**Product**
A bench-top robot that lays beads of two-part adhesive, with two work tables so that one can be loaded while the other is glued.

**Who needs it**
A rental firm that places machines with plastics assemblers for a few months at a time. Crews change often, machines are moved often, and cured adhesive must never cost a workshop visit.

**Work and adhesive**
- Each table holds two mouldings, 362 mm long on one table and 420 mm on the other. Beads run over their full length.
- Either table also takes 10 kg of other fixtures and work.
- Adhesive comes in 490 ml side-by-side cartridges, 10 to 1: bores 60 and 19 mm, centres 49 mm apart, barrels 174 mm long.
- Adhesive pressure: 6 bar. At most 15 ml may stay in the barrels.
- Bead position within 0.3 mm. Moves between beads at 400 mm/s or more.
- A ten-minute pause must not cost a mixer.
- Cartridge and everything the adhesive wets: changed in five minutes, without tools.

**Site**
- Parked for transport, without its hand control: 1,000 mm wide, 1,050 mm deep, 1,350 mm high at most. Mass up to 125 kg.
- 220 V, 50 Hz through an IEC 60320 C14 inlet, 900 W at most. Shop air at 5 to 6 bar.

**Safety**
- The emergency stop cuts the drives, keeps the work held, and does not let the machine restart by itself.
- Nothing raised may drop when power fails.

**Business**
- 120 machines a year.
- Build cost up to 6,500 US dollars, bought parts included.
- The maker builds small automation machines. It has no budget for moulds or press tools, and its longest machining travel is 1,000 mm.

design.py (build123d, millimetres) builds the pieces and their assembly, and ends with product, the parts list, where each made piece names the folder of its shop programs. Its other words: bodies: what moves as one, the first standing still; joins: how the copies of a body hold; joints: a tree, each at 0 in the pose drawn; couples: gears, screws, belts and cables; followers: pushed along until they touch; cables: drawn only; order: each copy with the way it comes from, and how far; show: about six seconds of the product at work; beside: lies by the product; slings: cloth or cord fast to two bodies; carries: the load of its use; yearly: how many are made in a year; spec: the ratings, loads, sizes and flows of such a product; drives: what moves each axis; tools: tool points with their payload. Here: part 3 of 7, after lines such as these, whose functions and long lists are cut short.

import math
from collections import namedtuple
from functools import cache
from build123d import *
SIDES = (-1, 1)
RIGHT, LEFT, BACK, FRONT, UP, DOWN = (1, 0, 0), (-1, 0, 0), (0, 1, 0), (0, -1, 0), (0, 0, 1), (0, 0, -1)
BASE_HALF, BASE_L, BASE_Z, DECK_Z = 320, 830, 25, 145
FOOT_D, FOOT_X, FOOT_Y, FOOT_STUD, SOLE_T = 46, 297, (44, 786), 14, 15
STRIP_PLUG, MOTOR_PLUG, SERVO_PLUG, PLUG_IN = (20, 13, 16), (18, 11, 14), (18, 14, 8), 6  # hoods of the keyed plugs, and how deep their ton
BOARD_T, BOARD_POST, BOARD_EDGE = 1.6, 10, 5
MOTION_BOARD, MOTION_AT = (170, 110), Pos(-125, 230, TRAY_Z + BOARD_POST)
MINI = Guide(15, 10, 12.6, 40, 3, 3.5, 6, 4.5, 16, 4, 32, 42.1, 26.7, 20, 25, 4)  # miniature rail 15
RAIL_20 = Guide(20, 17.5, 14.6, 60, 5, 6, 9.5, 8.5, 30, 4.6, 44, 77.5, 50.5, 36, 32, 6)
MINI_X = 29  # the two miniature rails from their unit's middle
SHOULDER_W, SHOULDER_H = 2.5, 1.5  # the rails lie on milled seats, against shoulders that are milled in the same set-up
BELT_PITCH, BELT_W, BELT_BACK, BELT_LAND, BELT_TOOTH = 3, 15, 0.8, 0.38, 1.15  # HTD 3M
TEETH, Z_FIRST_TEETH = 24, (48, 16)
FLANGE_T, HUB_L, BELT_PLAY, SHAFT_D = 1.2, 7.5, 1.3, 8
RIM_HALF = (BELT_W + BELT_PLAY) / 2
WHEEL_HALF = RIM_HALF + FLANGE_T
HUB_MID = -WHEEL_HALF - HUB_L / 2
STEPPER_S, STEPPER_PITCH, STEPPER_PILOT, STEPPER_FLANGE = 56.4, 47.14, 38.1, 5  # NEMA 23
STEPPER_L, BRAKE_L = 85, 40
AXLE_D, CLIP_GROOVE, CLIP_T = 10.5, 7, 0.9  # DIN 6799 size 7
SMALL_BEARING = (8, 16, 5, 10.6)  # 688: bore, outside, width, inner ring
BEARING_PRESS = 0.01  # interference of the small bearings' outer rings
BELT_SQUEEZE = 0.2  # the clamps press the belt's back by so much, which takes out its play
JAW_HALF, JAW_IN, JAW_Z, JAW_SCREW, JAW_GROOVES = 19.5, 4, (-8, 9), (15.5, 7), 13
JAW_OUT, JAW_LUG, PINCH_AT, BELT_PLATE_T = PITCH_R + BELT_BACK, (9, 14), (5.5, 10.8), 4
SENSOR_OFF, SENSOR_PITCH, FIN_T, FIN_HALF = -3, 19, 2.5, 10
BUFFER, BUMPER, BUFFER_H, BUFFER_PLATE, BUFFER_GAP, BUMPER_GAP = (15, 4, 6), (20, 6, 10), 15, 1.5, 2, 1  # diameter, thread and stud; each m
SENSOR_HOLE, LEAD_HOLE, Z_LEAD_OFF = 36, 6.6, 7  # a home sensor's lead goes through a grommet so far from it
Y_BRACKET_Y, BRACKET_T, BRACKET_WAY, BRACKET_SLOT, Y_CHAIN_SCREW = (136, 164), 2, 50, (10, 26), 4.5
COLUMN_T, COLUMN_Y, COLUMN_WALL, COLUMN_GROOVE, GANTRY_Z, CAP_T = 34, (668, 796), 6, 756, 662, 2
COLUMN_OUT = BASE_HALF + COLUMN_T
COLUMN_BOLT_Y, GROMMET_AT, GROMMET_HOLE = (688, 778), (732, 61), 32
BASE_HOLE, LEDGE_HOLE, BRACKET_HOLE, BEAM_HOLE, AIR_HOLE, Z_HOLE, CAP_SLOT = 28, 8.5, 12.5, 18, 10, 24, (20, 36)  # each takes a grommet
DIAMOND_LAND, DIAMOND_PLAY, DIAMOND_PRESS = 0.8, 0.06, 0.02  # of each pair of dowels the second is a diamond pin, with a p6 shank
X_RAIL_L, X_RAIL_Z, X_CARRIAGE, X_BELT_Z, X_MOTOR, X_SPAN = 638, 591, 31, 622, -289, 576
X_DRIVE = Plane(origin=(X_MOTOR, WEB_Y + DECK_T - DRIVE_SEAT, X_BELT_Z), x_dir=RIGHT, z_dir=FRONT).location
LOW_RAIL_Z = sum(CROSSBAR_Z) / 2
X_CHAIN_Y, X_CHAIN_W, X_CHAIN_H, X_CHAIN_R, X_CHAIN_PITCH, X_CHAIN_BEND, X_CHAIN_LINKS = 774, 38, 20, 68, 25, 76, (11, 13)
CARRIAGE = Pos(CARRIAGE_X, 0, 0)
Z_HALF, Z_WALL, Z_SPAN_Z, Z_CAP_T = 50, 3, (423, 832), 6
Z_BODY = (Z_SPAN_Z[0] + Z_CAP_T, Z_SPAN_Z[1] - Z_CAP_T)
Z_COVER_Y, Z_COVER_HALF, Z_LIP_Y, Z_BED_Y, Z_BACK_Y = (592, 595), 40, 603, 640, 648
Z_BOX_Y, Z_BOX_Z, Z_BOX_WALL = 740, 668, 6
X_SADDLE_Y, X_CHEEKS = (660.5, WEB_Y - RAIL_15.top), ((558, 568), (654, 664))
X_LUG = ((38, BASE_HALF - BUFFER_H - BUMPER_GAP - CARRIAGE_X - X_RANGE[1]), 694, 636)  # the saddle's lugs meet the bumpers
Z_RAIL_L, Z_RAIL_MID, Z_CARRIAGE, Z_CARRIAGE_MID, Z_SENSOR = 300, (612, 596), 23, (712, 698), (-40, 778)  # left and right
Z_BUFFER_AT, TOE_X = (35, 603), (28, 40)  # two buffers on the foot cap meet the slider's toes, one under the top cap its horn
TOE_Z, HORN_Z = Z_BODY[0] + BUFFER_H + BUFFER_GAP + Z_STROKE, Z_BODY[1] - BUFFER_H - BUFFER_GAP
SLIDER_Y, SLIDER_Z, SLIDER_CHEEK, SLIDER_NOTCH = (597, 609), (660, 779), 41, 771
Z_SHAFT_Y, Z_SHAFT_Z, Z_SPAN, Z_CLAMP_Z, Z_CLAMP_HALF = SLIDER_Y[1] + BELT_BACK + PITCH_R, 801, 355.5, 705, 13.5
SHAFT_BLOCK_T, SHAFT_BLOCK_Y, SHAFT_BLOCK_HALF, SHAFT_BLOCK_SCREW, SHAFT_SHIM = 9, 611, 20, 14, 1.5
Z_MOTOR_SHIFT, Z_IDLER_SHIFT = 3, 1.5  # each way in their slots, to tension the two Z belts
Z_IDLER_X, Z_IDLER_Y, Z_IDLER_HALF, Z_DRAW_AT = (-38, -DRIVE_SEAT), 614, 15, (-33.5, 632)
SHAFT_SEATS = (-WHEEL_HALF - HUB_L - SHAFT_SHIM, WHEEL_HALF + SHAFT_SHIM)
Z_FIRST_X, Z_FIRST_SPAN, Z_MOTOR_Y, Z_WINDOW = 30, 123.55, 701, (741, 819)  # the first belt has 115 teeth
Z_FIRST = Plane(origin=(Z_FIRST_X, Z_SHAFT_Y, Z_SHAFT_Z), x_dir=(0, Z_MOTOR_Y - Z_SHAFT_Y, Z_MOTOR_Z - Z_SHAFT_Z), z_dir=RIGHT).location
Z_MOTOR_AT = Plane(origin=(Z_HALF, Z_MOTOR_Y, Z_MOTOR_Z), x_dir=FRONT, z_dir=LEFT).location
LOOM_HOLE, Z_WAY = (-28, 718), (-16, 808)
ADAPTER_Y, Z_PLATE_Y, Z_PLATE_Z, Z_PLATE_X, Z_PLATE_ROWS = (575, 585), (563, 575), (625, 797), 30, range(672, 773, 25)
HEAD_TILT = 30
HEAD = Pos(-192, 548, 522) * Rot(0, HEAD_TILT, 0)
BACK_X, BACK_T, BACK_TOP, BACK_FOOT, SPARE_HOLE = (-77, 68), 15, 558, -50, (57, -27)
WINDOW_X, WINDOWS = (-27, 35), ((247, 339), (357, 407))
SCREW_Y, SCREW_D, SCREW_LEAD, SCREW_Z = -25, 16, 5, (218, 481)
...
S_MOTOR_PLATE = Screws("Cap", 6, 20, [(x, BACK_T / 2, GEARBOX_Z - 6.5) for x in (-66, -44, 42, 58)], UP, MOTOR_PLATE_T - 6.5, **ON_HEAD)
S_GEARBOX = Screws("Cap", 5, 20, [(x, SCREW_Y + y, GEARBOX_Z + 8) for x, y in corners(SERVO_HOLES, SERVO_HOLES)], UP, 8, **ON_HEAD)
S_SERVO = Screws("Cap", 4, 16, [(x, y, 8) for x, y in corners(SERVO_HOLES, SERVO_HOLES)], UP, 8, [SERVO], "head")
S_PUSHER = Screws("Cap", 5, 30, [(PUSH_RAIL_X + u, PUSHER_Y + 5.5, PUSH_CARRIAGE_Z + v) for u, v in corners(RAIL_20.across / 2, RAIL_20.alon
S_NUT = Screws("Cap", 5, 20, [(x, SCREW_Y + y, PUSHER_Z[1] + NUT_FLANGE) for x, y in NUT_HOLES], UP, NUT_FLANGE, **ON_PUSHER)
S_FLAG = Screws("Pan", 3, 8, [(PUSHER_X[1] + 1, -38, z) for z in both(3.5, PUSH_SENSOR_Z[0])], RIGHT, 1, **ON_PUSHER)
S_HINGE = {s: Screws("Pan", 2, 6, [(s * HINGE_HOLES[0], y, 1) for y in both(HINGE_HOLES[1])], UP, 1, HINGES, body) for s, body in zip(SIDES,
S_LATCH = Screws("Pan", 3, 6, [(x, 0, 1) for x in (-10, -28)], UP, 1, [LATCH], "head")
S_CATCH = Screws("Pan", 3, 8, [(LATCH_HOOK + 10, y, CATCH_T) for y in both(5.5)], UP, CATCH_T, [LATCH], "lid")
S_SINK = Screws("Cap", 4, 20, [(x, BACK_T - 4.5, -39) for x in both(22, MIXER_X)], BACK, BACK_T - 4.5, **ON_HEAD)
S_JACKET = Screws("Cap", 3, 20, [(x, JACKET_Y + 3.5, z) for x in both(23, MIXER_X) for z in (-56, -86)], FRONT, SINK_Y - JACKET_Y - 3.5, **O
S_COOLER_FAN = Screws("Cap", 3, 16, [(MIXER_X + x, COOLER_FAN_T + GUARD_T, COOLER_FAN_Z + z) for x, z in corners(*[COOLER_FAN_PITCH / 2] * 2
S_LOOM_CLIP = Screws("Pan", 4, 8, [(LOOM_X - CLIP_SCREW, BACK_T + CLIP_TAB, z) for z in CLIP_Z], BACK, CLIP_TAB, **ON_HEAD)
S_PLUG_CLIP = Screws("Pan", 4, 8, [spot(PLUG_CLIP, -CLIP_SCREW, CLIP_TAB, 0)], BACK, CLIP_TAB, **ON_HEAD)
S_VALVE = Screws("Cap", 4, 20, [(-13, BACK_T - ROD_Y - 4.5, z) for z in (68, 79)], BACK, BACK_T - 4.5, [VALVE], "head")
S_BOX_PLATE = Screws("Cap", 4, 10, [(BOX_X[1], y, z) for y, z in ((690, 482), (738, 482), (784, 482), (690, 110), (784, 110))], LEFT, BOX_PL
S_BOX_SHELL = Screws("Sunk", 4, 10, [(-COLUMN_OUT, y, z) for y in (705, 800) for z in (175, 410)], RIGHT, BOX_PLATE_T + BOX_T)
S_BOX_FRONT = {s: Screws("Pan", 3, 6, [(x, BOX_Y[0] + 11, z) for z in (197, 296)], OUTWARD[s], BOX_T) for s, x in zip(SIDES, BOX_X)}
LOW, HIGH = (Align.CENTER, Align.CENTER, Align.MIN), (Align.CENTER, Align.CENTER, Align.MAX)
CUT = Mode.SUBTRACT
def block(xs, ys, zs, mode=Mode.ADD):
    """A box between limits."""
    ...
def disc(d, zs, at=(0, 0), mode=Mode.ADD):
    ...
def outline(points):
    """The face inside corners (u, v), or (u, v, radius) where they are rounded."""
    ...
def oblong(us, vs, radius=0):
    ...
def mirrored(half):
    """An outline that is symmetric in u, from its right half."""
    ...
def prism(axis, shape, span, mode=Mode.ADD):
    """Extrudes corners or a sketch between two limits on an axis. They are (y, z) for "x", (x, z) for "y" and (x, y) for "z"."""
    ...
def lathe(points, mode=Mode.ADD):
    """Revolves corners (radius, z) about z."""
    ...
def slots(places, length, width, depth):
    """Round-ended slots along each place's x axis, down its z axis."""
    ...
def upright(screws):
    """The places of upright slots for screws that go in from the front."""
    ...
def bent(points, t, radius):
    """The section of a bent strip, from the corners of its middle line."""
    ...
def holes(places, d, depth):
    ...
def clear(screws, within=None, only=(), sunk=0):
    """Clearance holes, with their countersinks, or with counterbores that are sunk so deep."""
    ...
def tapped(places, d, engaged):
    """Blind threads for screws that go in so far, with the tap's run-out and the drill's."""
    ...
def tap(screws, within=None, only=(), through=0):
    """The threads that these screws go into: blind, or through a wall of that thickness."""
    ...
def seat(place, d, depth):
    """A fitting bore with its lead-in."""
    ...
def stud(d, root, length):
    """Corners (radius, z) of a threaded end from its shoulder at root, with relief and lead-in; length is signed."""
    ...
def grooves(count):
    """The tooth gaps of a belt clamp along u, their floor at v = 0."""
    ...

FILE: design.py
# ================================================================ X carriage and Z unit
def make_x_saddle():
    """Reaches round the beam's cover. Two pads carry the belt's clamp, two lugs meet the bumpers, and the fin trips the home sensor."""
    (front, rear), (low, high), xs = X_SADDLE_Y, X_CHEEKS, both(Z_HALF)
    neck, belt = COLUMN_Y[0] - 1, X_DRIVE.position.Y
    section = [(Z_BACK_Y, low[0]), (neck, low[0]), (neck, low[1] + 3), (rear, low[1] + 3), (rear, high[0] - 4), (neck, high[0] - 4), (neck, high[1]), (Z_BACK_Y, high[1]),
               (Z_BACK_Y, high[0]), (front, high[0]), (front, low[1]), (Z_BACK_Y, low[1])]
    with BuildPart() as saddle:
        prism("x", section, xs)
        gap, pad = JAW_LUG[0] + 2, X_BELT_Z + JAW_OUT
        prism("y", mirrored([(JAW_HALF, X_BELT_Z - 8), (JAW_HALF, pad), (gap, pad), (gap, X_BELT_Z + SENSOR_OFF + FIN_T / 2, 4)]), (rear, belt - JAW_Z[1]))
        for s in SIDES:
            block([s * x for x in X_LUG[0]], (rear, X_LUG[1]), (X_LUG[2], high[0] - 4))
        block(both(FIN_HALF), (rear, belt + 3), both(FIN_T / 2, X_BELT_Z + SENSOR_OFF))
        clear(S_X_SADDLE, sunk=4)
        clear(S_X_JAW, CARRIAGE, sunk=6.5)
        tap(S_HOUSING)
    return saddle.part

def make_low_spacer():
    """Between the Z housing and the carriage on the crossbar"""
    with BuildPart() as spacer:
        block(both(20), (Z_BACK_Y, LOW_CARRIAGE_Y), both(19, LOW_RAIL_Z))
        clear(S_LOW_CARRIAGE)
    return spacer.part


def make_z_housing():
    bed, rail = Z_BACK_Y - Z_BED_Y, MINI_X + MINI.wide / 2
    half = [(Z_HALF, Z_BACK_Y), (Z_HALF, 619), (Z_HALF - 1, 619), (Z_HALF - 1, 617), (Z_HALF, 617), (Z_HALF, Z_LIP_Y), (Z_HALF - Z_WALL, Z_LIP_Y), (Z_HALF - Z_WALL, Z_BED_Y)]
    with BuildPart() as housing:
        prism("z", mirrored(half), Z_BODY)
        for s, middle in zip(SIDES, Z_RAIL_MID):
            block((s * rail, s * (rail + SHOULDER_W)), (Z_BED_Y - SHOULDER_H, Z_BED_Y), both(Z_RAIL_L / 2 - 10, middle))
        clear(S_HOUSING, sunk=2)
        clear(S_LOW_CARRIAGE, sunk=3.5)
        clear(S_Z_BOX, sunk=3)
        for screws in (S_Z_RAIL, S_Z_IDLER):
            tap(screws, through=bed)
        tap(S_SHAFT_BLOCK, CARRIAGE, through=bed)
        tap(S_SENSOR, CARRIAGE, (1,), bed)
        tap(S_Z_FOOT)
        tap(S_Z_TOP)
        prism("y", oblong(both(BELT_W / 2 + 1.5, Z_FIRST_X), Z_WINDOW, 4), (Z_BED_Y, Z_BACK_Y), CUT)  # the first belt's window
        holes([facing((Z_SENSOR[0] + Z_LEAD_OFF, Z_BED_Y, Z_SENSOR[1] + SENSOR_HOLE), FRONT)], LEAD_HOLE, bed)
    return housing.part


def make_z_box():
    """Guards the first belt. The Z motor slides in the slots of its thick wall: up to put the belt on, down to tension it."""
    h, rear, flange = Z_HALF, Z_BOX_Y, Z_BACK_Y + 10
    left, right = Z_WALL - h, h - Z_BOX_WALL
    room = [(-39, Z_BACK_Y), (39.5, Z_BACK_Y), (39.5, flange), (right, flange), (right, rear - 11), (39, rear - 11), (39, rear - Z_BOX_WALL), (-39, rear - Z_BOX_WALL), (-39, rear - 11), (left, rear - 11), (left, flange), (-39, flange)]
    zs = (Z_BOX_Z, Z_BODY[1])
    with BuildPart() as box:
        prism("z", oblong(both(h), (Z_BACK_Y, rear), 1.5), zs)
        prism("z", room, zs, CUT)
        block((-h, 1 - h), both(1, 699), zs, CUT)
        tap(S_Z_BOX, through=10)
        tap(S_Z_BOX_TOP)
        tap(S_Z_BOX_FLOOR)
        tap(S_X_BRACKET, through=Z_BOX_WALL)
        tap(S_EARTH, CARRIAGE, ON_Z_BOX, Z_BOX_WALL)
        for places, d in (([(0, 0)], STEPPER_PILOT + 0.1), ([at[:2] for at in MOTOR_HOLES], CLEARANCE[4])):
            slots([Z_MOTOR_AT * Pos(*at, 0) * Rot(180, 0, 90) for at in places], d + 2 * Z_MOTOR_SHIFT, d, Z_BOX_WALL)
        holes([facing((Z_WAY[0], rear, Z_WAY[1]), BACK)], Z_HOLE, Z_BOX_WALL)
    return box.part


def make_z_box_floor():
    with BuildPart() as floor:
        prism("z", oblong(both(Z_HALF), (Z_BACK_Y + 0.5, Z_BOX_Y), 1.5), (Z_BOX_Z - 1.5, Z_BOX_Z))
        clear(S_Z_BOX_FLOOR)
    return floor.part


def make_z_top_cap():
    with BuildPart() as cap:
        prism("z", oblong(both(Z_HALF), (Z_COVER_Y[1], Z_BOX_Y), 4), (Z_BODY[1], Z_SPAN_Z[1]))
        clear(S_Z_TOP)
        clear(S_Z_BOX_TOP)
        tap(S_Z_COVER[1])
        holes(Z_BUFFERS[2:], BUFFER[1], Z_CAP_T)
        holes([Pos(*LOOM_HOLE, Z_SPAN_Z[1])], Z_HOLE, Z_CAP_T)
    return cap.part


def make_z_foot_cap():
    with BuildPart() as cap:
        prism("z", oblong(both(Z_HALF), (Z_COVER_Y[1], Z_BACK_Y + 2), 4), (Z_SPAN_Z[0], Z_BODY[0]))
        clear(S_Z_FOOT)
        clear(S_Z_DRAW)
        tap(S_Z_COVER[0])
        holes(Z_BUFFERS[:2], BUFFER[1], Z_CAP_T)
    return cap.part


def make_z_cover():
    with BuildPart() as cover:
        block(both(Z_COVER_HALF), Z_COVER_Y, (Z_SPAN_Z[0] - 1.5, Z_SPAN_Z[1] + 1.5))
        for screws in S_Z_COVER:
            clear(screws)
    return cover.part


def make_x_chain_bracket():
    t, top = BRACKET_T, GANTRY_Z + X_CHAIN_TOP
    with BuildPart() as bracket:
        prism("x", bent([(Z_BOX_Y + t / 2, 800), (Z_BOX_Y + t / 2, top + t / 2), (X_CHAIN_Y + 16, top + t / 2)], t, t), (6, 50))
        clear(S_X_BRACKET)
        clear(S_X_CHAIN_HEAD, CARRIAGE)
    return bracket.part


@cache
def make_shaft_block():
    """Holds one bearing of the Z top shaft"""
    _, outside, width, _ = SMALL_BEARING
    with BuildPart() as pillow:
        block((0, SHAFT_BLOCK_T), (SHAFT_BLOCK_Y - Z_SHAFT_Y, Z_BED_Y - Z_SHAFT_Y), both(SHAFT_BLOCK_HALF))
        seat(facing((0, 0, 0), LEFT), outside - BEARING_PRESS, width)
        holes([facing((0, 0, 0), LEFT)], outside - 3, SHAFT_BLOCK_T)
        clear(S_SHAFT_BLOCK)
    return pillow.part


def make_z_shaft():
    """Top shaft with a collar, and a flat for one set screw of each pulley"""
    r, collar, end = SHAFT_D / 2 - 0.005, SHAFT_SEATS[0] - SMALL_BEARING[2], Z_FIRST_X + 8
    with BuildPart() as shaft:
        lathe([(0, collar - 3), (AXLE_D / 2, collar - 3), (AXLE_D / 2, collar), (r, collar), (r, end - 0.5), (r - 0.5, end), (0, end)])
        for z in (HUB_MID, Z_FIRST_X):
            block(both(SHAFT_D), (SHAFT_D / 2 - 0.5, SHAFT_D), both(3, z), CUT)
    return shaft.part


def make_z_idler_block():
    """Carries the Z idler's axle; a draw screw through the foot cap pulls it down its slots to tension the belt"""
    with BuildPart() as holder:
        block(Z_IDLER_X, (Z_IDLER_Y, Z_BED_Y), both(Z_IDLER_HALF, Z_SHAFT_Z - Z_SPAN))
        clear(S_AXLE, CARRIAGE, (3,), sunk=Z_IDLER_X[1] - Z_IDLER_X[0] - S_AXLE.grip)
        slots(upright(S_Z_IDLER), CLEARANCE[4] + 2 * Z_IDLER_SHIFT, CLEARANCE[4], S_Z_IDLER.grip)
        tapped([p * Pos(0, 0, -S_Z_DRAW.grip) for p in S_Z_DRAW.seats], S_Z_DRAW.d, S_Z_DRAW.length - Z_CAP_T)
    return holder.part


def make_z_slider():
    """Reaches round the Z cover. Two pads sit on the carriages, the toes and the horn meet the buffers, and the fin trips the home sensor."""
    (front, rear), (low, high), (inner, outer), pad, edge = SLIDER_Y, SLIDER_Z, TOE_X, Z_BED_Y - MINI.top, Z_HALF - 4
    half = [(SLIDER_CHEEK, front), (SLIDER_CHEEK, ADAPTER_Y[1]), (Z_HALF, ADAPTER_Y[1]), (Z_HALF, Z_LIP_Y - 1), (edge, Z_LIP_Y - 1), (edge, rear)]
    foot = mirrored([(inner, low, 5), (inner, TOE_Z), (outer, TOE_Z), (outer, low, 5), (edge, low), (edge, low + 5)])
    crown = [(-edge, SLIDER_NOTCH - 5), (edge, SLIDER_NOTCH - 5), (edge, high), (SLIDER_CHEEK, high), (SLIDER_CHEEK, SLIDER_NOTCH, 5), (-inner, SLIDER_NOTCH, 5), (-inner, HORN_Z), (-outer, HORN_Z), (-outer, high, 5), (-edge, high)]
    with BuildPart() as slider:
        prism("z", mirrored(half), SLIDER_Z)
        block(both(SLIDER_CHEEK), SLIDER_Y, (SLIDER_NOTCH, high), CUT)
        for shape in (foot, crown):
            prism("y", shape, SLIDER_Y)
        for s, middle in zip(SIDES, Z_CARRIAGE_MID):
            block((s * Z_CLAMP_HALF, s * edge), (rear, pad), both(Z_CARRIAGE + 14, middle))
        block(both(FIN_T / 2, Z_SENSOR[0]), (rear, Z_BED_Y - 9), (high - 2 * FIN_HALF, high))
        clear(S_SLIDER, sunk=pad - 16.5 - ADAPTER_Y[1])
        clear(S_Z_CLAMP, sunk=3.5)
        tap(S_ADAPTER)
    return slider.part


def make_z_belt_clamp():
    """Hangs on its slackened screws between the slider's pads while both ends of the open belt are pushed in, six teeth each"""
    y, xs, zs = SLIDER_Y[1], both(Z_CLAMP_HALF - 0.1), both(JAW_HALF, Z_CLAMP_Z)
    land = y + BELT_BACK + BELT_LAND
    with BuildPart() as clamp:
        block(xs, (y, y + 8), zs)
        block(both(8), (y, land - BELT_SQUEEZE), zs, CUT)
        prism("x", Pos(land + 1.3, Z_CLAMP_Z) * Rot(0, 0, 90) * grooves(JAW_GROOVES), xs, CUT)
        tap(S_Z_CLAMP, through=8)
    return clamp.part


def make_z_adapter():
    with BuildPart() as adapter:
        block(both(Z_HALF), ADAPTER_Y, SLIDER_Z)
        clear(S_ADAPTER, sunk=4.5)
        tap(S_Z_PLATE, through=ADAPTER_Y[1] - ADAPTER_Y[0])
    return adapter.part


def make_z_plate():
    """Upright plate with slotted holes, and a wing at the head's tilt."""
    low, high = Z_PLATE_Z
    wing = [spot(CARRIAGE.inverse() * HEAD, WING_X, 0, z)[::2] for z in WING_Z]
    knee = wing[1][1] + (wing[1][0] - Z_HALF) * math.tan(math.radians(HEAD_TILT))
    t = Z_PLATE_Y[1] - Z_PLATE_Y[0]
    with BuildPart() as plate:
        prism("y", [(-Z_HALF, high), (-Z_HALF, low), (*wing[0], 5), (*wing[1], 5), (Z_HALF, knee, 8), (Z_HALF, high)], Z_PLATE_Y)
        prism("y", oblong(both(14), (691, 772), 5), Z_PLATE_Y, CUT)
        rows = [Pos(0, S_Z_PLATE.grip - t, 0) * p for p in upright(S_Z_PLATE)]
        slots(rows, 16, CLEARANCE[5], t)
        holes(rows, COUNTERBORE[5], t - S_Z_PLATE.grip)
        clear(S_WING, CARRIAGE, sunk=6.5)
    return plate.part


# ================================================================ head
def dowel_holes(which, way):
    holes([facing((x, 0, z), way) for x, z in which], 5, 9)


def make_backplate():
    left, right = BACK_X
    shape = [(left, BACK_TOP), (left, BACK_FOOT - 13), (left + 22, BACK_FOOT - 13), (left + 30, BACK_FOOT, 8), (right - 19, BACK_FOOT), (right - 19, -36, 6), (right, -36), (right, BACK_TOP)]
    with BuildPart() as plate:
        prism("y", shape, (0, BACK_T))
        for zs in WINDOWS:
            prism("y", oblong(WINDOW_X, zs, 7), (0, BACK_T), CUT)
        prism("y", oblong((-34, 19), (5, 160), 7), (0, BACK_T), CUT)  # lightens the plate behind the cradle
        for screws in (S_CRADLE, S_UPPER):
            clear(screws, sunk=6.5)
        clear(S_SINK, sunk=4.5)
        clear(S_VALVE, HEAD, sunk=4.5)
        for screws in (S_WING, S_LOWER, S_PUSH_RAIL):
            tap(screws, through=BACK_T)
        tap(S_SENSOR, HEAD, (2, 3))
        tap(S_MOTOR_PLATE)
        tap(S_LOOM_CLIP)
        tap(S_PLUG_CLIP)
        dowel_holes(DOWELS, FRONT)
        holes([VALVE_ON_HEAD * facing((x, -ROD_Y, z), FRONT) for x, z in VALVE_DOWELS], 4, 7)
        holes([facing((SPARE_HOLE[0], 0, SPARE_HOLE[1]), FRONT)], 6, BACK_T)
    return plate.part


def make_motor_plate():
    with BuildPart() as plate:
        block(BACK_X, (MOTOR_PLATE_Y, BACK_T), (BACK_TOP, GEARBOX_Z))
        seat(Pos(0, SCREW_Y, GEARBOX_Z), 50, 4)  # pilot of a 60 mm gearbox
        holes([Pos(0, SCREW_Y, GEARBOX_Z)], 36, MOTOR_PLATE_T)
        clear(S_MOTOR_PLATE, sunk=6.5)
        tap(S_GEARBOX, through=MOTOR_PLATE_T)
    return plate.part


def make_upper_block():
    """Holds the matched pair of bearings that takes the screw's thrust. It is spot-faced under the cap, whose screws so clamp the outer rings."""
    _, outside, width, _ = FIXED_BEARING
    with BuildPart() as upper:
        block(UPPER_X, (UPPER_Y, 0), UPPER_Z)
        holes([Pos(0, SCREW_Y, UPPER_Z[1])], BEARING_CAP_D + 1, BEARING_NIP)
        seat(Pos(0, SCREW_Y, UPPER_Z[1] - BEARING_NIP), outside, 2 * width - BEARING_NIP)
        holes([Pos(0, SCREW_Y, UPPER_Z[1])], outside - 4, UPPER_Z[1] - UPPER_Z[0])
        tap(S_BEARING_CAP)
        tap(S_UPPER)
        dowel_holes(DOWELS[:1], BACK)
    return upper.part


def make_bearing_cap():
    z = UPPER_Z[1]
    with BuildPart() as cap:
        disc(BEARING_CAP_D, (z, z + BEARING_CAP_T), (0, SCREW_Y))
        disc(FIXED_BEARING[1] - 4, (z, z + BEARING_CAP_T), (0, SCREW_Y), CUT)
        clear(S_BEARING_CAP)
    return cap.part


def make_lower_block():
    """Holds the floating bearing, between the two rods."""
    with BuildPart() as lower:
        prism("z", mirrored([(LOWER_HALF, 0), (LOWER_HALF, LOWER_STEP), (17.5, LOWER_STEP), (17.5, LOWER_Y)]), LOWER_Z)
        seat(Pos(0, SCREW_Y, LOWER_Z[1]), FLOATING_BEARING[1], LOWER_Z[1] - SCREW_Z[0] + FLOATING_BEARING[2] + 0.3)
        disc(FLOATING_BEARING[1] - 4, LOWER_Z, (0, SCREW_Y), CUT)
        clear(S_LOWER)
    return lower.part


def make_pusher_block():
    (left, right), (low, high), (ear, top) = PUSHER_X, PUSHER_Z, PUSHER_EAR
    with BuildPart() as pusher:
        prism("y", [(left, low), (right, low), (right, high), (ear, high), (ear, top), (left, top)], (PUSHER_Y, -3))
        block((left, PUSH_RAIL_X + RAIL_20.block / 2 + 5), (-RAIL_20.top, -3), (low, top), CUT)
        seat(Pos(0, SCREW_Y, high), NUT_D + 0.1, high - low)
        tap(S_NUT)
        clear(S_PUSHER, sunk=5.5)
        tap(S_FLAG)
        tapped([facing((x, ROD_Y, low), DOWN) for x in ROD_X], 8, 14)
    return pusher.part


@cache
def make_push_rod():
    with BuildPart() as push_rod:
        lathe([*reversed(stud(8, ROD_FOOT, -12)), (ROD_D / 2, ROD_FOOT), (ROD_D / 2, PUSHER_Z[0]), *stud(8, PUSHER_Z[0], 14)])
    return push_rod.part


def piston_disc(d):
    with BuildPart() as plate:
        lathe([(4, DISC_Z), (d / 2 - 0.5, DISC_Z), (d / 2, DISC_Z + 0.5), (d / 2, DISC_Z + 4), (ROD_D / 2 + 1, ROD_FOOT), (4, ROD_FOOT)])
    return plate.part


def make_small_disc():
    return piston_disc(BARREL_BORE[0] - 1)


def make_large_disc():
    return piston_disc(BARREL_BORE[1] - 4)


def make_pusher_flag():
    x = PUSHER_X[1] + 0.5
    with BuildPart() as flag:
        prism("z", bent([(x, -44), (x, -27), (PUSH_SENSOR_X, -27), (PUSH_SENSOR_X, -8)], 1, 1), both(7.5, PUSH_SENSOR_Z[0]))
        clear(S_FLAG)
    return flag.part


def barrel_beds(zs):
    """Room for the two barrels and the web between them."""
    for x, bore in zip(ROD_X, BARREL_BORE):
        disc(bore + 2 * BARREL_WALL + 0.6, zs, (x, ROD_Y), CUT)
    block(ROD_X, both(3, ROD_Y), zs, CUT)


def make_cradle():
    left, right = CRADLE_X
    with BuildPart() as cradle:
        block(CRADLE_X, (ROD_Y, 0), (0, CRADLE_Z))
        barrel_beds((0, CRADLE_Z))
        prism("y", oblong((left + 14, ROD_X[0] - 17), (44, CRADLE_Z - 22), 7), (ROD_Y, -18), CUT)  # lightening pocket
        block((right - 1, right), (ROD_Y, 0), both(1, 33), CUT)
        prism("z", oblong(both(NECK_RELIEF[0], MIXER_X), both(NECK_RELIEF[0], ROD_Y), 5), (0, NECK_RELIEF[1]), CUT)
        for screws in (S_CRADLE, S_CRADLE_TOP, S_THRUST):
            tap(screws)
        tap(S_HINGE[-1], HEAD)
        tap(S_LATCH, HEAD)
        dowel_holes(DOWELS[1:], BACK)
    return cradle.part


def make_cradle_top():
    with BuildPart() as top:
        block(CRADLE_X, (ROD_Y, 0), (CRADLE_Z, CRADLE_TOP))
        barrel_beds((CRADLE_Z, CRADLE_TOP))
        clear(S_CRADLE_TOP, sunk=4.5)
        tap(S_HINGE[-1], HEAD, (1,))
    return top.part


def make_lid():
    """White cover that shuts on the cartridge."""
    left, right = CRADLE_X
    with BuildPart() as lid:
        prism("z", [(left, ROD_Y), (left, LID_Y, LID_R), (right, LID_Y, LID_R), (right, ROD_Y)], (0.5, CRADLE_TOP))
        prism("x", [(ROD_Y, 0.5), (LID_Y, 0.5, LID_EDGE), (LID_Y, CRADLE_TOP, LID_EDGE), (ROD_Y, CRADLE_TOP)], CRADLE_X, Mode.INTERSECT)
        barrel_beds((0, CRADLE_TOP))
        holes([p * Pos(0, 0, -1) for p in S_HINGE[1].places(HEAD, ())], 2, 7)
        tap(S_CATCH, HEAD)
    return lid.part


def make_thrust_plate():
    """Takes the push on the cartridge; the outlet drops into its open slot."""
    left, right = THRUST_X
    shape = [(left, 0), (left, THRUST_Y), (MIXER_X - 11, THRUST_Y), (MIXER_X - 11, ROD_Y + 11, 10), (MIXER_X + 11, ROD_Y + 11, 10), (MIXER_X + 11, THRUST_Y), (right, THRUST_Y), (right, 0)]
    with BuildPart() as plate:
        prism("z", shape, (-THRUST_T, 0))
        clear(S_THRUST, sunk=6.5)
    return plate.part


def make_cold_block():
    """Takes the mixer's heat to the thermoelectric element. The mixer lies in its open groove, and the cap snaps into the rib's two hollows"""
    groove = MIXER_D + 0.2
    with BuildPart() as cold:
        block(both(15, MIXER_X), (SINK_Y - 8, SINK_Y - ELEMENT_ROOM), COLD_Z)
        block(both(RIB_HALF, MIXER_X), (RIB_FRONT, SINK_Y - ELEMENT_ROOM), COLD_Z)
        disc(groove, COLD_Z, (MIXER_X, ROD_Y), CUT)
        block(both(groove / 2, MIXER_X), (RIB_FRONT, ROD_Y), COLD_Z, CUT)
        for x in both(RIB_HALF + 3.2 - CAP_BARB - 0.1, MIXER_X):
            disc(6.4, COLD_Z, (x, CAP_BARB_Y), CUT)
        holes([Pos(*PROBE_AT)], 3.1, 12)
    return cold.part


def make_jacket():
    """Insulates the cold block and presses it on the element's pad; it stays on when the mixer is changed."""
    high, way = JACKET_Z[1], RIB_HALF + CAP_WALL + 0.8
    with BuildPart() as jacket:
        block(both(JACKET_HALF, MIXER_X), (JACKET_Y, SINK_Y), JACKET_Z)
        block(both(15.2, MIXER_X), (SINK_Y - 8, SINK_Y), both(15.2, sum(COLD_Z) / 2), CUT)
        holes([facing((MIXER_X + x, SINK_Y, sum(COLD_Z) / 2 + z), BACK) for x, z in corners(14.2, 14.2)], 4.2, 8)  # corner reliefs
        block(both(2.1, MIXER_X - 12.5), (SINK_Y - 4, SINK_Y), (COLD_Z[1] - 1, high), CUT)  # for the element's leads
        prism("y", oblong(both(way, MIXER_X), (COLD_Z[0] - 2.2, high + 5), 2.1), (JACKET_Y, SINK_Y), CUT)
        clear(S_JACKET, sunk=3.5)
    return jacket.part


def make_mixer_cap():
    """Snaps on the cold block's rib and holds the mixer in its groove; a finger in the notch pulls it off."""
    inner, outer, roof = RIB_HALF + 0.1, RIB_HALF + 0.1 + CAP_WALL, ROD_Y - MIXER_D / 2
    wall = [(inner, roof, 3.2), (inner, CAP_BARB_Y - 1), (RIB_HALF - CAP_BARB, CAP_BARB_Y), (inner, CAP_BARB_Y + 1), (inner, CAP_REAR), (outer, CAP_REAR), (outer, CAP_FRONT, 1.5)]
    with BuildPart() as cap:
        prism("z", [(MIXER_X + x, *rest) for x, *rest in mirrored(wall)], (COLD_Z[0], JACKET_Z[1]))
        prism("y", oblong(both(MIXER_D / 2, MIXER_X), both(7, JACKET_Z[1]), 3.2), (CAP_FRONT, ROD_Y), CUT)
    return cap.part


def make_valve_bracket():
    """Holds the valve's cylinder above the stem. It is dowelled to the backplate and stays there; its step and web are the slide's stops."""
    (low, high), (left, right), (rear, foot) = VALVE_ARM_Z, SPINE_X, VALVE_WEB
    pad = (high - 21, high + 2)
    with BuildPart() as bracket:
        prism("y", [(left, 5), (right, 5), (right, low, 2.5), (10, low), (10, high), (VALVE_STEP, high), (VALVE_STEP, SLIDE_TOP), (left, SLIDE_TOP, 2.1)], both(VALVE_HALF))
        prism("y", [(VALVE_STEP, foot), (right, foot), (right, pad[0], 6.2), (0, pad[0]), (0, high), (VALVE_STEP, high)], (VALVE_HALF, rear))
        block((VALVE_STEP, 0), (VALVE_HALF, -ROD_Y), pad)
        holes([Pos(0, 0, high)], 8, high - low)  # M8 nose of the cylinder
        holes([facing((left, 0, KNOB_Z), LEFT)], 4, right - left)
        tapped([facing((VALVE_STEP, y, z), LEFT) for y in both(4.5, (VALVE_HALF + rear) / 2) for z in row(9, 3, 52)], 4, 5)  # for other slides
        tap(S_VALVE)
        holes([facing((x, -ROD_Y, z), BACK) for x, z in VALVE_DOWELS], 4, 7)
    return bracket.part


def make_valve_slide():
    """Pushed up to its stops and clamped by the knob, its recess centres the valve body. Let down by 2 mm, its fork lets the body out to the front:
    with lid and cap open, cartridge, mixer, body, stem and needle then lift out as one, without a tool."""
    x, t, way = SPINE_X[0], SLIDE_T, 4.1
    with BuildPart() as slide:
        prism("y", [(x - t, SLIDE_TOP), (x - t, -1 - t), (12, -1 - t), (12, 0), (x, 0, 2.5), (x, SLIDE_TOP - 2.2), (x - 2.2, SLIDE_TOP)], both(VALVE_HALF))
        disc(13.1, (-1, 0), mode=CUT)
        disc(2 * way, (-1 - t, 0), mode=CUT)
        prism("z", mirrored([(way, 0), (way, 1 - VALVE_HALF), (way + 1, -VALVE_HALF)]), (-1 - t, 0), CUT)
        slots([Plane(origin=(x - t, 0, KNOB_Z + 8), x_dir=UP, z_dir=LEFT).location], 28, CLEARANCE[4], t)
    return slide.part


def make_valve_stem():
    (tip, top), r, neck = STEM_Z, STEM_D / 2, (COUPLER_Z[0] - 0.2, STEM_Z[1] - STEM_HEAD)
    with BuildPart() as stem:
        lathe([(0, tip), (0.5, tip), (r, tip + 2), (r, neck[0]), (STEM_NECK / 2, neck[0]), (STEM_NECK / 2, neck[1]), (r, neck[1]), (r, top - 0.3), (r - 0.3, top), (0, top)])
    return stem.part


def make_stem_coupler():
    """Screwed on the cylinder's rod, whose end bears on the stem's head; the stem's neck snaps between the lips of its two arms"""
    (wide, deep), (low, root, high), lip = COUPLER_HALF, COUPLER_Z, STEM_Z[1] - STEM_HEAD
    slit = STEM_NECK / 2 - COUPLER_BARB
    with BuildPart() as coupler:
        block(both(wide), both(deep), (low, high))
        prism("y", oblong(both(wide - 1.5), (lip, root), 0.8), both(deep), CUT)
        prism("z", mirrored([(slit, deep), (slit, -1.5), (slit + 0.7, -deep)]), (low, lip), CUT)
        disc(STEM_NECK, (low, lip), mode=CUT)
        holes([Pos(0, 0, high)], 4, high - root)
    return coupler.part

# ================================================================ side box
def make_box_plate():
    with BuildPart() as plate:
        prism("x", oblong((BOX_Y[0] + 16, BOX_Y[1] - 6), (100, 494), 3), (BOX_X[1], -COLUMN_OUT))
        clear(S_BOX_PLATE)
        clear(S_BOX_SHELL)
    return plate.part


def make_box_shell():
    """Left wall, back and right wall, folded from one blank."""
    t = BOX_T
    left, right, front, rear = BOX_X[0] + t / 2, BOX_X[1] - t / 2, BOX_Y[0] + 3, BOX_Y[1] - t / 2
    with BuildPart() as shell:
        prism("z", bent([(left, front), (left, rear), (right, rear), (right, front)], t, BOX_BEND), BOX_Z)
        holes([Pos(-BOX_PLATE_T, 0, 0) * p for p in S_BOX_SHELL.seats], CLEARANCE[4], t)
        holes([facing((BOX_X[0], y, z), LEFT) for y in both(30, 753) for z in both(58, 351)], CLEARANCE[3], t)
        for s in SIDES:
            clear(S_BOX_FRONT[s])
        clear(S_BOX_SOLENOID, HERE)
        clear(S_BOX_SPACER, HERE)
        slots([Plane(origin=(BOX_X[0], y, 191), x_dir=UP, z_dir=LEFT).location for y in row(54, 3, 745)], 14, 5, t)
    return shell.part


def make_box_front():
    """Top, front and bottom, with two narrow flanges for the shell's screws."""
    t, edge = BOX_T, BOX_T + BOX_BEND
    front, low, high = BOX_Y[0] + t / 2, BOX_Z[0] + t / 2, BOX_Z[1] - t / 2
    left, right = BOX_X[0] + 1.5 * t, BOX_X[1] - 1.5 * t
    with BuildPart() as panel:
        prism("x", bent([(BOX_Y[1] - edge, low), (front, low), (front, high), (BOX_Y[1] - edge, high)], t, BOX_BEND), (BOX_X[0] + t + 0.3, BOX_X[1] - t - 0.3))
        for x in (BOX_X[0] + t, BOX_X[1] - t):  # bend reliefs
            block(both(edge + 1, x), BOX_Y, (BOX_Z[0] + 42, BOX_Z[1] - 42), CUT)
        prism("z", bent([(left, BOX_Y[0] + 17), (left, front), (right, front), (right, BOX_Y[0] + 17)], t, BOX_BEND), (BOX_Z[0] + 44, BOX_Z[1] - 44))
        for s in SIDES:
            holes([p * Pos(0, 0, -t) for p in S_BOX_FRONT[s].seats], CLINCH_HOLE, t)
        with Locations(on_box(SCREEN_Z)):
            Box(*SCREEN_CUT, t, align=HIGH, mode=CUT)
        for z, d in ((GAUGE_Z, GAUGE_D + 0.5), (REGULATOR_Z, REGULATOR_D + 0.5), (LAMP_Z, LAMP_D + 0.2)):
            holes([on_box(z)], d, t)
        holes([Pos(*at, BOX_Z[1]) for at in (BOX_SOCKET, BOX_GLAND)], 12.2, t)
        holes([Pos(*BOX_WAY, BOX_Z[0] + t)], GROMMET_HOLE, t)
    return panel.part


def circuit_board(size):
    with BuildPart() as board:
        block(both(size[0] / 2), both(size[1] / 2), (0, BOARD_T))
        holes([Pos(x, y, BOARD_T) for x, y in board_holes(size)], 3.2, BOARD_T)
    return board.part


def make_motion_board():
    """Controls the four stepper axes, the clamps and the console"""
    return circuit_board(MOTION_BOARD)


def make_pusher_board():
    """Controls the servo, the needle valve and the cooler"""
    return circuit_board(PUSHER_BOARD)


# ================================================================ bought: fasteners and bearings
HEADS = {"Cap": {3: (5.5, 3), 4: (7, 4), 5: (8.5, 5), 6: (10, 6), 8: (13, 8)}, "Button": {4: (7.6, 2.2), 5: (9.5, 2.75)}, "Pan": {2: (4, 1.6), 3: (5.6, 2.4), 4: (8, 3.1)}, "Hex": {4: (7, 2.8)}}
KEY = {3: 2.5, 4: 3, 5: 4, 6: 5, 8: 6}


def hexagon(flats, zs, at=(0, 0), mode=Mode.ADD):
    with BuildSketch() as face:
        with Locations(at):
            RegularPolygon(flats / 2, 6, major_radius=False)
    prism("z", face.sketch, zs, mode)


def slab(size, zs, radius=0, at=(0, 0), mode=Mode.ADD):
    prism("z", oblong(both(size[0] / 2, at[0]), both(size[1] / 2, at[1]), radius), zs, mode)


@cache
def ring(bore, outside, zs):
    with BuildPart() as part:
        lathe(oblong((bore / 2, outside / 2), zs))
    return part.part


@cache
def hexagon_nut(d, flats, high):
    with BuildPart() as nut:
        hexagon(flats, (0, high))
        disc(d, (0, high), mode=CUT)
    return nut.part


@cache
def make_screw(head, d, length):
    r, lead = d / 2, 0.6 * PITCH[d]
    wide, high = HEADS.get(head, {}).get(d, (2.24 * d, 0))
    crown = {"Cap": [(r, 0), (wide / 2, 0), (wide / 2, 0.9 * high), (0.45 * wide, high)],
             "Button": [(r, 0), (wide / 2, 0), (wide / 2, 0.15 * high), (0.42 * wide, 0.55 * high), (0.24 * wide, high)],
             "Pan": [(r, 0), (wide / 2, 0), (wide / 2, 0.45 * high), (0.3 * wide, high)],
             "Sunk": [(r, -0.62 * d), (wide / 2, 0)], "Hex": [(r, high)]}[head]
    with BuildPart() as screw:
        lathe([(0, -length), (r - lead, -length), (r, lead - length), *crown, (0, high)])
        if head == "Hex":
            hexagon(wide, (0, high))
        elif head == "Pan":
            for size in ((0.9 * d, 0.22 * d), (0.22 * d, 0.9 * d)):
                slab(size, (high - 0.4 * d, high), mode=CUT)
        else:
            hexagon(KEY[d] * (1 if head == "Cap" else 0.8), (high - (0.55 if head == "Cap" else 0.35) * d, high), mode=CUT)
    return screw.part


def fitted(name):
    """Every copy of one screw, in its place."""
    head, _, size = name.split()
    return [place * make_screw(head, *map(int, size[1:].split("x"))) for place, _ in FITTED[name]]


@cache
def make_set_screw(length):
    with BuildPart() as screw:
        lathe([(0, -length), (1.55, -length), (2, 0.45 - length), (2, 0), (0, 0)])
        hexagon(2, (-1.9, 0), mode=CUT)
    return screw.part


@cache
def make_dowel(d, length):
    with BuildPart() as dowel:
        disc(d, (0, length))
        chamfer(dowel.edges().filter_by(GeomType.CIRCLE), 0.5)
    return dowel.part


@cache
def make_diamond_pin(d, length):
    """Its round shank is pressed in. Its head is relieved along x to two lands, which clock a piece about the round dowel whatever the holes' distance."""
    shank, head, neck = (d + DIAMOND_PRESS) / 2, (d - DIAMOND_PLAY) / 2, length / 2 - 0.5
    with BuildPart() as pin:
        lathe([(0, 0), (shank - 0.5, 0), (shank, 0.5), (shank, neck), (head, neck), (head, length - 0.5), (head - 0.5, length), (0, length)])
        for s in SIDES:
            prism("z", [(s * DIAMOND_LAND / 2, head), (s * 0.35 * d, 0), (s * DIAMOND_LAND / 2, -head), (s * d, -head), (s * d, head)], (neck, length), CUT)
    return pin.part


def diamond_places(pairs):
    """The second place of each pair, with its x axis toward the first."""
    return [Plane(origin=b.position, x_dir=a.position - b.position, z_dir=Plane(b).z_dir).location for a, b in zip(pairs[::2], pairs[1::2])]


@cache
def make_slot_nut():
    """Origin on the inside of the groove's lips."""
    with BuildPart() as nut:
        prism("x", mirrored([(3.9, 1.2), (3.9, 0), (6.75, 0), (6.75, -3), (4.5, -6.4)]), both(11))
        disc(8, (-6.4, 1.2), mode=CUT)
    return nut.part


@cache
def make_standoff():
    with BuildPart() as standoff:
        hexagon(5.5, (0, BOARD_POST))
        disc(3, (-6, 0))
        disc(3, (BOARD_POST - 6, BOARD_POST), mode=CUT)
    return standoff.part


@cache
def make_clinch_nut():
    """Its knurled shank is pressed into the sheet, which lies below z = 0."""
    shank = CLINCH_HOLE / 2 + 0.01
    with BuildPart() as nut:
        lathe([(1.5, -BOX_T), (shank, -BOX_T), (shank, 0), (3.15, 0), (3.15, 2), (1.5, 2)])
    return nut.part


def inner_ring(bearing):
    bore, _, width, race = bearing
    return ring(bore, race, (0, width))


def outer_ring(bearing):
    _, outside, width, race = bearing
    return ring(race + 0.4, outside, (0, width))


@cache
def open_clip(bore, outside, t, mouth):
    with BuildPart() as clip:
        lathe(oblong((bore / 2, outside / 2), (0, t)))
        block((0, outside), both(mouth / 2), (0, t), CUT)
    return clip.part


@cache
def make_foot():
    with BuildPart() as foot:
        lathe([(0, 0), (FOOT_D / 2, 0, 3), (FOOT_D / 2, BASE_Z), (4, BASE_Z), (4, BASE_Z + FOOT_STUD), (0, BASE_Z + FOOT_STUD)])
    return foot.part


@cache
def buffer_core(size):
    """The plate and stud that the rubber is bonded on."""
    d, stud_d, length = size
    with BuildPart() as core:
        lathe([(0, -length), (stud_d / 2, -length), (stud_d / 2, 0), (d / 2, 0), (d / 2, BUFFER_PLATE), (0, BUFFER_PLATE)])
    return core.part


@cache
def buffer_rubber(size):
    with BuildPart() as rubber:
        lathe([(0, BUFFER_PLATE), (size[0] / 2, BUFFER_PLATE), (size[0] / 2, BUFFER_H, 1), (0, BUFFER_H)])
    return rubber.part


def plug_tongue(size, mode=Mode.ADD, place=HERE):
    """One corner is cut off, as the key."""
    x, y = size[0] / 2 - 2, size[1] / 2 - 2
    extrude(place * outline([(-x, -y), (x, -y), (x, y - 2), (x - 2, y), (-x, y)]), amount=PLUG_IN, dir=heading(place, DOWN), mode=mode)


@cache
def keyed_plug(size):
    """Origin on its socket's face; its contacts and latch are left out"""
    with BuildPart() as plug:
        slab(size[:2], (0, size[2]), 1.5)
        plug_tongue(size)
    return plug.part


@cache
def coupler_half(s):
    """One half of a round in-line connector; the plug's keyed nose lies in the socket."""
    r, long = COUPLING_PLUG
    with BuildPart() as half:
        lathe([(0, 0), (r, 0), (r, s * (long - 8)), (r - 2.5, s * long), (0, s * long)])
        prism("z", [(-3, -3), (3, -3), (3, 1.5), (1.5, 3), (-3, 3)], (-PLUG_IN, 0), Mode.ADD if s > 0 else CUT)
    return half.part


def grommet_section(r, t, rim):
    """Flange above z = 0, barb behind a wall of thickness t."""
    lip = min(rim, 2)
    return [(r - rim, lip), (r + lip, lip, lip / 2), (r + lip, 0), (r, 0), (r, -t), (r + 0.4 * lip, -t), (r - 0.5, -t - 2), (r - rim, -t - 2)]


@cache
def make_grommet(hole, t, rim, skin=False):
    with BuildPart() as bush:
        lathe(grommet_section(hole / 2, t, rim))
        if skin:
            disc(hole - rim, (-t, 1 - t))
    return bush.part


def make_oval_grommet():
    wide, long = CAP_SLOT
    section, half = grommet_section(wide / 2, CAP_T, 1.5), (long - wide) / 2
    with BuildPart() as bush:
        for turn in (0, 180):
            side = Rot(0, 0, turn) * Pos(0, half, 0)
            revolve(side * (Plane.XZ * outline(section)), Axis(side.position, UP), 180)
            extrude(side * (Plane.XZ * outline(section)), amount=2 * half, dir=heading(side, FRONT))
    return bush.part


@cache
def make_loom_clip(d):
    """The loop lies round the z axis."""
    with BuildPart() as clip:
        disc(d + 3, both(5))
        block((-CLIP_SCREW - 6, 0), (0, CLIP_TAB), both(5))
        disc(d, both(5), mode=CUT)
        holes([facing((-CLIP_SCREW, CLIP_TAB, 0), BACK)], CLEARANCE[4], CLIP_TAB)
    return clip.part


# ================================================================ bought: guides and belt drives
def rail_section(guide, play=0):
    w, n, h = guide.wide / 2 + play, guide.waist / 2 + play, guide.high
    return mirrored([(w, 0), (w, 0.45 * h), (n, 0.58 * h), (n, 0.68 * h), (w, 0.8 * h), (w, 0.95 * h + play), (w - 0.05 * h, h + play)])


@cache
def make_rail(guide, length):
    with BuildPart() as rail:
        prism("x", rail_section(guide), both(length / 2))
        places = [Pos(x, 0, guide.high) for x in rail_holes(guide, length)]
        holes(places, guide.hole, guide.high)
        holes(places, guide.head, guide.sink)
    return rail.part


@cache
def make_carriage(guide):
    with BuildPart() as carriage:
        block(both(guide.body / 2), both(guide.block / 2), (guide.gap, guide.top))
        block(both(guide.long / 2), both(guide.block / 2 - 0.5), (guide.gap, guide.top - 0.6))
        prism("x", rail_section(guide, 0.1), both(guide.long / 2), CUT)
        holes([Pos(x, y, guide.top) for x, y in corners(guide.along / 2, guide.across / 2)], guide.screw, guide.deep)
    return carriage.part


STEPPER_SOCKETS = [Plane(origin=(STEPPER_S / 2 + PLUG_IN, 0, 10 - STEPPER_L), x_dir=BACK, z_dir=RIGHT).location, Pos(0, 35.5, 8 - STEPPER_L)]  # without and with a brake


@cache
def stepper(length):
    s, bolts = STEPPER_S, corners(STEPPER_PITCH / 2, STEPPER_PITCH / 2)
    with BuildPart() as motor:
        slab((s, s), (-STEPPER_FLANGE, 0), 4)
        slab((s, s), (-STEPPER_L, -STEPPER_FLANGE), 4)
        for x, y in bolts:
            slab((18, 18), (-STEPPER_L, -STEPPER_FLANGE), 4.8, (x * 1.18, y * 1.18), CUT)
        holes([Pos(x, y, 0) for x, y in bolts], 5, STEPPER_FLANGE)
        disc(STEPPER_PILOT, (0, 1.6))
        disc(SHAFT_D + 0.1, (-60, 1.6), mode=CUT)
        disc(30.6, (-55, -10), mode=CUT)
        if length > STEPPER_L:  # the brake, with its terminal box
            disc(s - 4, (-length, -STEPPER_L))
            disc(s - 14, (-length, 1 - length), mode=CUT)
            block(both(15), (20, 42), (8 - length, 8 - STEPPER_L))
        else:
            block((s / 2, s / 2 + PLUG_IN), both(9), (-STEPPER_L + 4, -STEPPER_L + 16))
        plug_tongue(MOTOR_PLUG, CUT, STEPPER_SOCKETS[length > STEPPER_L])
    return motor.part


@cache
def make_stepper_rotor():
    with BuildPart() as rotor:
        disc(SHAFT_D, (-59.9, 21))
        disc(30, (-54, -11))
        block(both(SHAFT_D), (SHAFT_D / 2 - 0.5, SHAFT_D), (3, 21), CUT)
    return rotor.part


def hub_holes(z, r=SHAFT_D):
    """The mouths of a pulley's two set screws; the first lies over the shaft's flat."""
    return [facing((0, r, z), BACK), facing((r, 0, z), RIGHT)]


def tip_radius(teeth):
    return teeth * BELT_PITCH / (2 * math.pi) - BELT_LAND


def toothed_wheel(teeth, phase=0, flanges=SIDES):
    r = tip_radius(teeth)
    with BuildSketch() as section:
        Circle(r)
        with PolarLocations(r, teeth, start_angle=phase):
            SlotOverall(2.6, 2, mode=CUT)
    prism("z", section.sketch, both(RIM_HALF))
    for s in flanges:
        disc(round(2 * r) + 4, (s * RIM_HALF, s * WHEEL_HALF))


@cache
def make_pulley(teeth=TEETH, phase=0):
    with BuildPart() as pulley:
        toothed_wheel(teeth, phase)
        disc(2 * SHAFT_D, (-WHEEL_HALF - HUB_L, -WHEEL_HALF))
        disc(SHAFT_D, (-WHEEL_HALF - HUB_L, WHEEL_HALF), mode=CUT)
        holes(hub_holes(HUB_MID), 4, SHAFT_D)
    return pulley.part


def make_large_pulley(phase):
    """It has no flanges and overhangs its bearing, so the slack belt slips on from the side."""
    rim = tip_radius(Z_FIRST_TEETH[0])
    with BuildPart() as pulley:
        toothed_wheel(Z_FIRST_TEETH[0], phase, flanges=())
        disc(SHAFT_D, both(RIM_HALF), mode=CUT)
        holes(hub_holes(0, rim), 4, rim)
    return pulley.part


@cache
def make_idler():
    _, outside, width, _ = SMALL_BEARING
    with BuildPart() as idler:
        toothed_wheel(TEETH)
        disc(outside - 2.5, both(WHEEL_HALF), mode=CUT)
        for s in SIDES:
            disc(outside - BEARING_PRESS, (s * (WHEEL_HALF - width), s * WHEEL_HALF), mode=CUT)
    return idler.part


def belt_loop(span, teeth):
    """The pitch radii, the lean of the straight runs, and their length."""
    r1, r2 = (n * BELT_PITCH / (2 * math.pi) for n in teeth)
    lean = math.asin((r1 - r2) / span)
    return r1, r2, lean, span * math.cos(lean)


def on_belt(s, h, span, teeth):
    """The point s along the loop, clockwise from the top of the first wheel, and h outside the pitch line."""
    r1, r2, a, run = belt_loop(span, teeth)
    wrap = r2 * (math.pi - 2 * a)
    if s < run:
        return (r1 + h) * math.sin(a) + s * math.cos(a), (r1 + h) * math.cos(a) - s * math.sin(a)
    if s < run + wrap:
        t = math.pi / 2 - a - (s - run) / r2
        return span + (r2 + h) * math.cos(t), (r2 + h) * math.sin(t)
    s -= run + wrap
    if s < run:
        return span + (r2 + h) * math.sin(a) - s * math.cos(a), -(r2 + h) * math.cos(a) - s * math.sin(a)
    t = a - math.pi / 2 - (s - run) / r1
    return (r1 + h) * math.cos(t), (r1 + h) * math.sin(t)


def belt_teeth(span, teeth):
    r1, r2, a, run = belt_loop(span, teeth)
    return round((2 * run + r1 * (math.pi + 2 * a) + r2 * (math.pi - 2 * a)) / BELT_PITCH)

@cache
def make_belt(span, teeth=(TEETH, TEETH)):
    """The two ends of an open belt butt in its clamp; it is drawn as a closed loop"""
    width, (r1, r2, a, _) = BELT_W, belt_loop(span, teeth)
    tooth = ((-0.9, -BELT_LAND), (-0.4, -BELT_LAND - BELT_TOOTH), (0.4, -BELT_LAND - BELT_TOOTH), (0.9, -BELT_LAND))
    inside = [(*on_belt(k * BELT_PITCH + u, h, span, teeth), -width / 2) for k in range(belt_teeth(span, teeth)) for u, h in tooth]
    start, end = [(x + (r + BELT_BACK) * math.sin(a), (r + BELT_BACK) * math.cos(a)) for x, r in ((0, r1), (span, r2))]
    with BuildPart() as belt:
        with BuildLine(Plane.XY.offset(-width / 2)) as back:
            Line(start, end)
            ThreePointArc(end, (span + r2 + BELT_BACK, 0), (end[0], -end[1]))
            Line((end[0], -end[1]), (start[0], -start[1]))
            ThreePointArc((start[0], -start[1]), (-r1 - BELT_BACK, 0), start)
        extrude(Face(back.wire(), [Wire.make_polygon(inside)]), amount=width, dir=UP)
    return belt.part


def first_belt_phase(pulley, tooth):
    """The angle at which a pulley meets that tooth of the Z motor's belt."""
    x, y, _ = spot(pulley.inverse() * Z_FIRST, *on_belt(tooth * BELT_PITCH, 0, Z_FIRST_SPAN, Z_FIRST_TEETH), 0)
    return math.degrees(math.atan2(y, x))


@cache
def make_sensor():
    with BuildPart() as sensor:
        block(both(13), both(6), (0, 3))
        block(both(3.5), both(6), (3, 14))
        block(both(3.5), both(2.5), (6, 14), CUT)
        holes([Pos(*at) for at in SENSOR_HOLES], CLEARANCE[3], 3)
    return sensor.part


@cache
def make_sensor_plug():
    with BuildPart() as plug:
        block((13, 24), both(4.5), (0, 7))
        block((24, 29), both(3), (1, 6))
    return plug.part


@cache
def make_chain(width, high, r, pitch, links, screws, window):
    """Drag chain up to its moving end link: it bends at x < 0, and the lower run ends on a plate with two holes."""
    top, wall = 2 * r + high, CHAIN_FOOT
    ends = ((links[0] - 1) * pitch, links[1] * pitch)
    bend = round(math.pi * r / pitch)
    stations = [Pos(k * pitch, 0, high / 2) for k in range(1, links[1])] + [Pos(k * pitch, 0, top - high / 2) * Rot(0, 180, 0) for k in range(1, links[0] - 1)]
    stations += [Pos(0, 0, top / 2) * Rot(0, 180 * k / bend, 0) * Pos(0, 0, -r) for k in range(bend + 1)]

    def band(half):
        with BuildSketch() as side:
            with Locations((0, top / 2)):
                Circle(r + half)
                Circle(r - half, mode=CUT)
                Rectangle(top, top, align=(Align.MIN, Align.CENTER), mode=CUT)
            for end, z in zip(ends, (top - high / 2, high / 2)):
                with Locations((end / 2, z)):
                    Rectangle(end, 2 * half)
        return side.sketch

    with BuildPart() as chain:
        prism("y", band(high / 2), both(width / 2))
        prism("y", band(high / 2 - wall), both(width / 2 - 3), CUT)
        with Locations(*stations):
            Box(window, width - 6, high + 4, mode=CUT)
        holes([at * facing((0, s * width / 2, 0), (0, s, 0)) for at in stations for s in SIDES], 0.6 * high, 0.6)
        block((ends[1] - pitch, ends[1]), both(width / 2 - 3), (wall, high), CUT)
        clear(screws)
    return chain.part


@cache
def make_chain_end(width, high, r, pitch, links, screws):
    xs, top = ((links[0] - 1) * pitch, links[0] * pitch), 2 * r + high
    with BuildPart() as link:
        block(xs, both(width / 2), (top - high, top))
        block(xs, both(width / 2 - 3), (top - high + CHAIN_FOOT, top - CHAIN_FOOT), CUT)
        clear(screws)
    return link.part


# ================================================================ bought: console and rear panel
def barbs(half, wide, t, deep):
    """Two springy arms at the ends of a snap-in body, which catch behind a panel of thickness t."""
    for s in SIDES:
        block((s * (half - 2), s * (half - 0.8)), both(wide / 2 + 1), (1.5 - deep, 0), CUT)
        for y in both(wide / 2 + 0.5):
            block((s * (half - 1), s * half), both(0.5, y), (1.5 - deep, 0), CUT)
        prism("y", [(s * half, -t), (s * (half + 0.6), -t), (s * half, -t - 4)], both(wide / 2))


@cache
def make_button_body():
    with BuildPart() as body:
        lathe([(0, -30), (9, -30), (9, -16), (11, -16), (11, 0), (12.5, 0), (12.5, 0.8), (11.3, 2.2), (10.4, 2.2), (10.4, -4), (0, -4)])
        for x in both(5.5):
            block(both(0.3, x), both(1.4), (-37, -30))
    return body.part


@cache
def make_button_cap():
    with BuildPart() as cap:
        lathe([(0, -4), (8.5, -4), (8.5, -2), (7, -2), (7, 2), (6.5, 2.5), (0, 2.5)])
    return cap.part


@cache
def make_button_ring():
    with BuildPart() as bezel:
        lathe([(8.5, -4), (10.4, -4), (10.4, 2.2), (7, 2.2), (7, -2), (8.5, -2)])
    return bezel.part
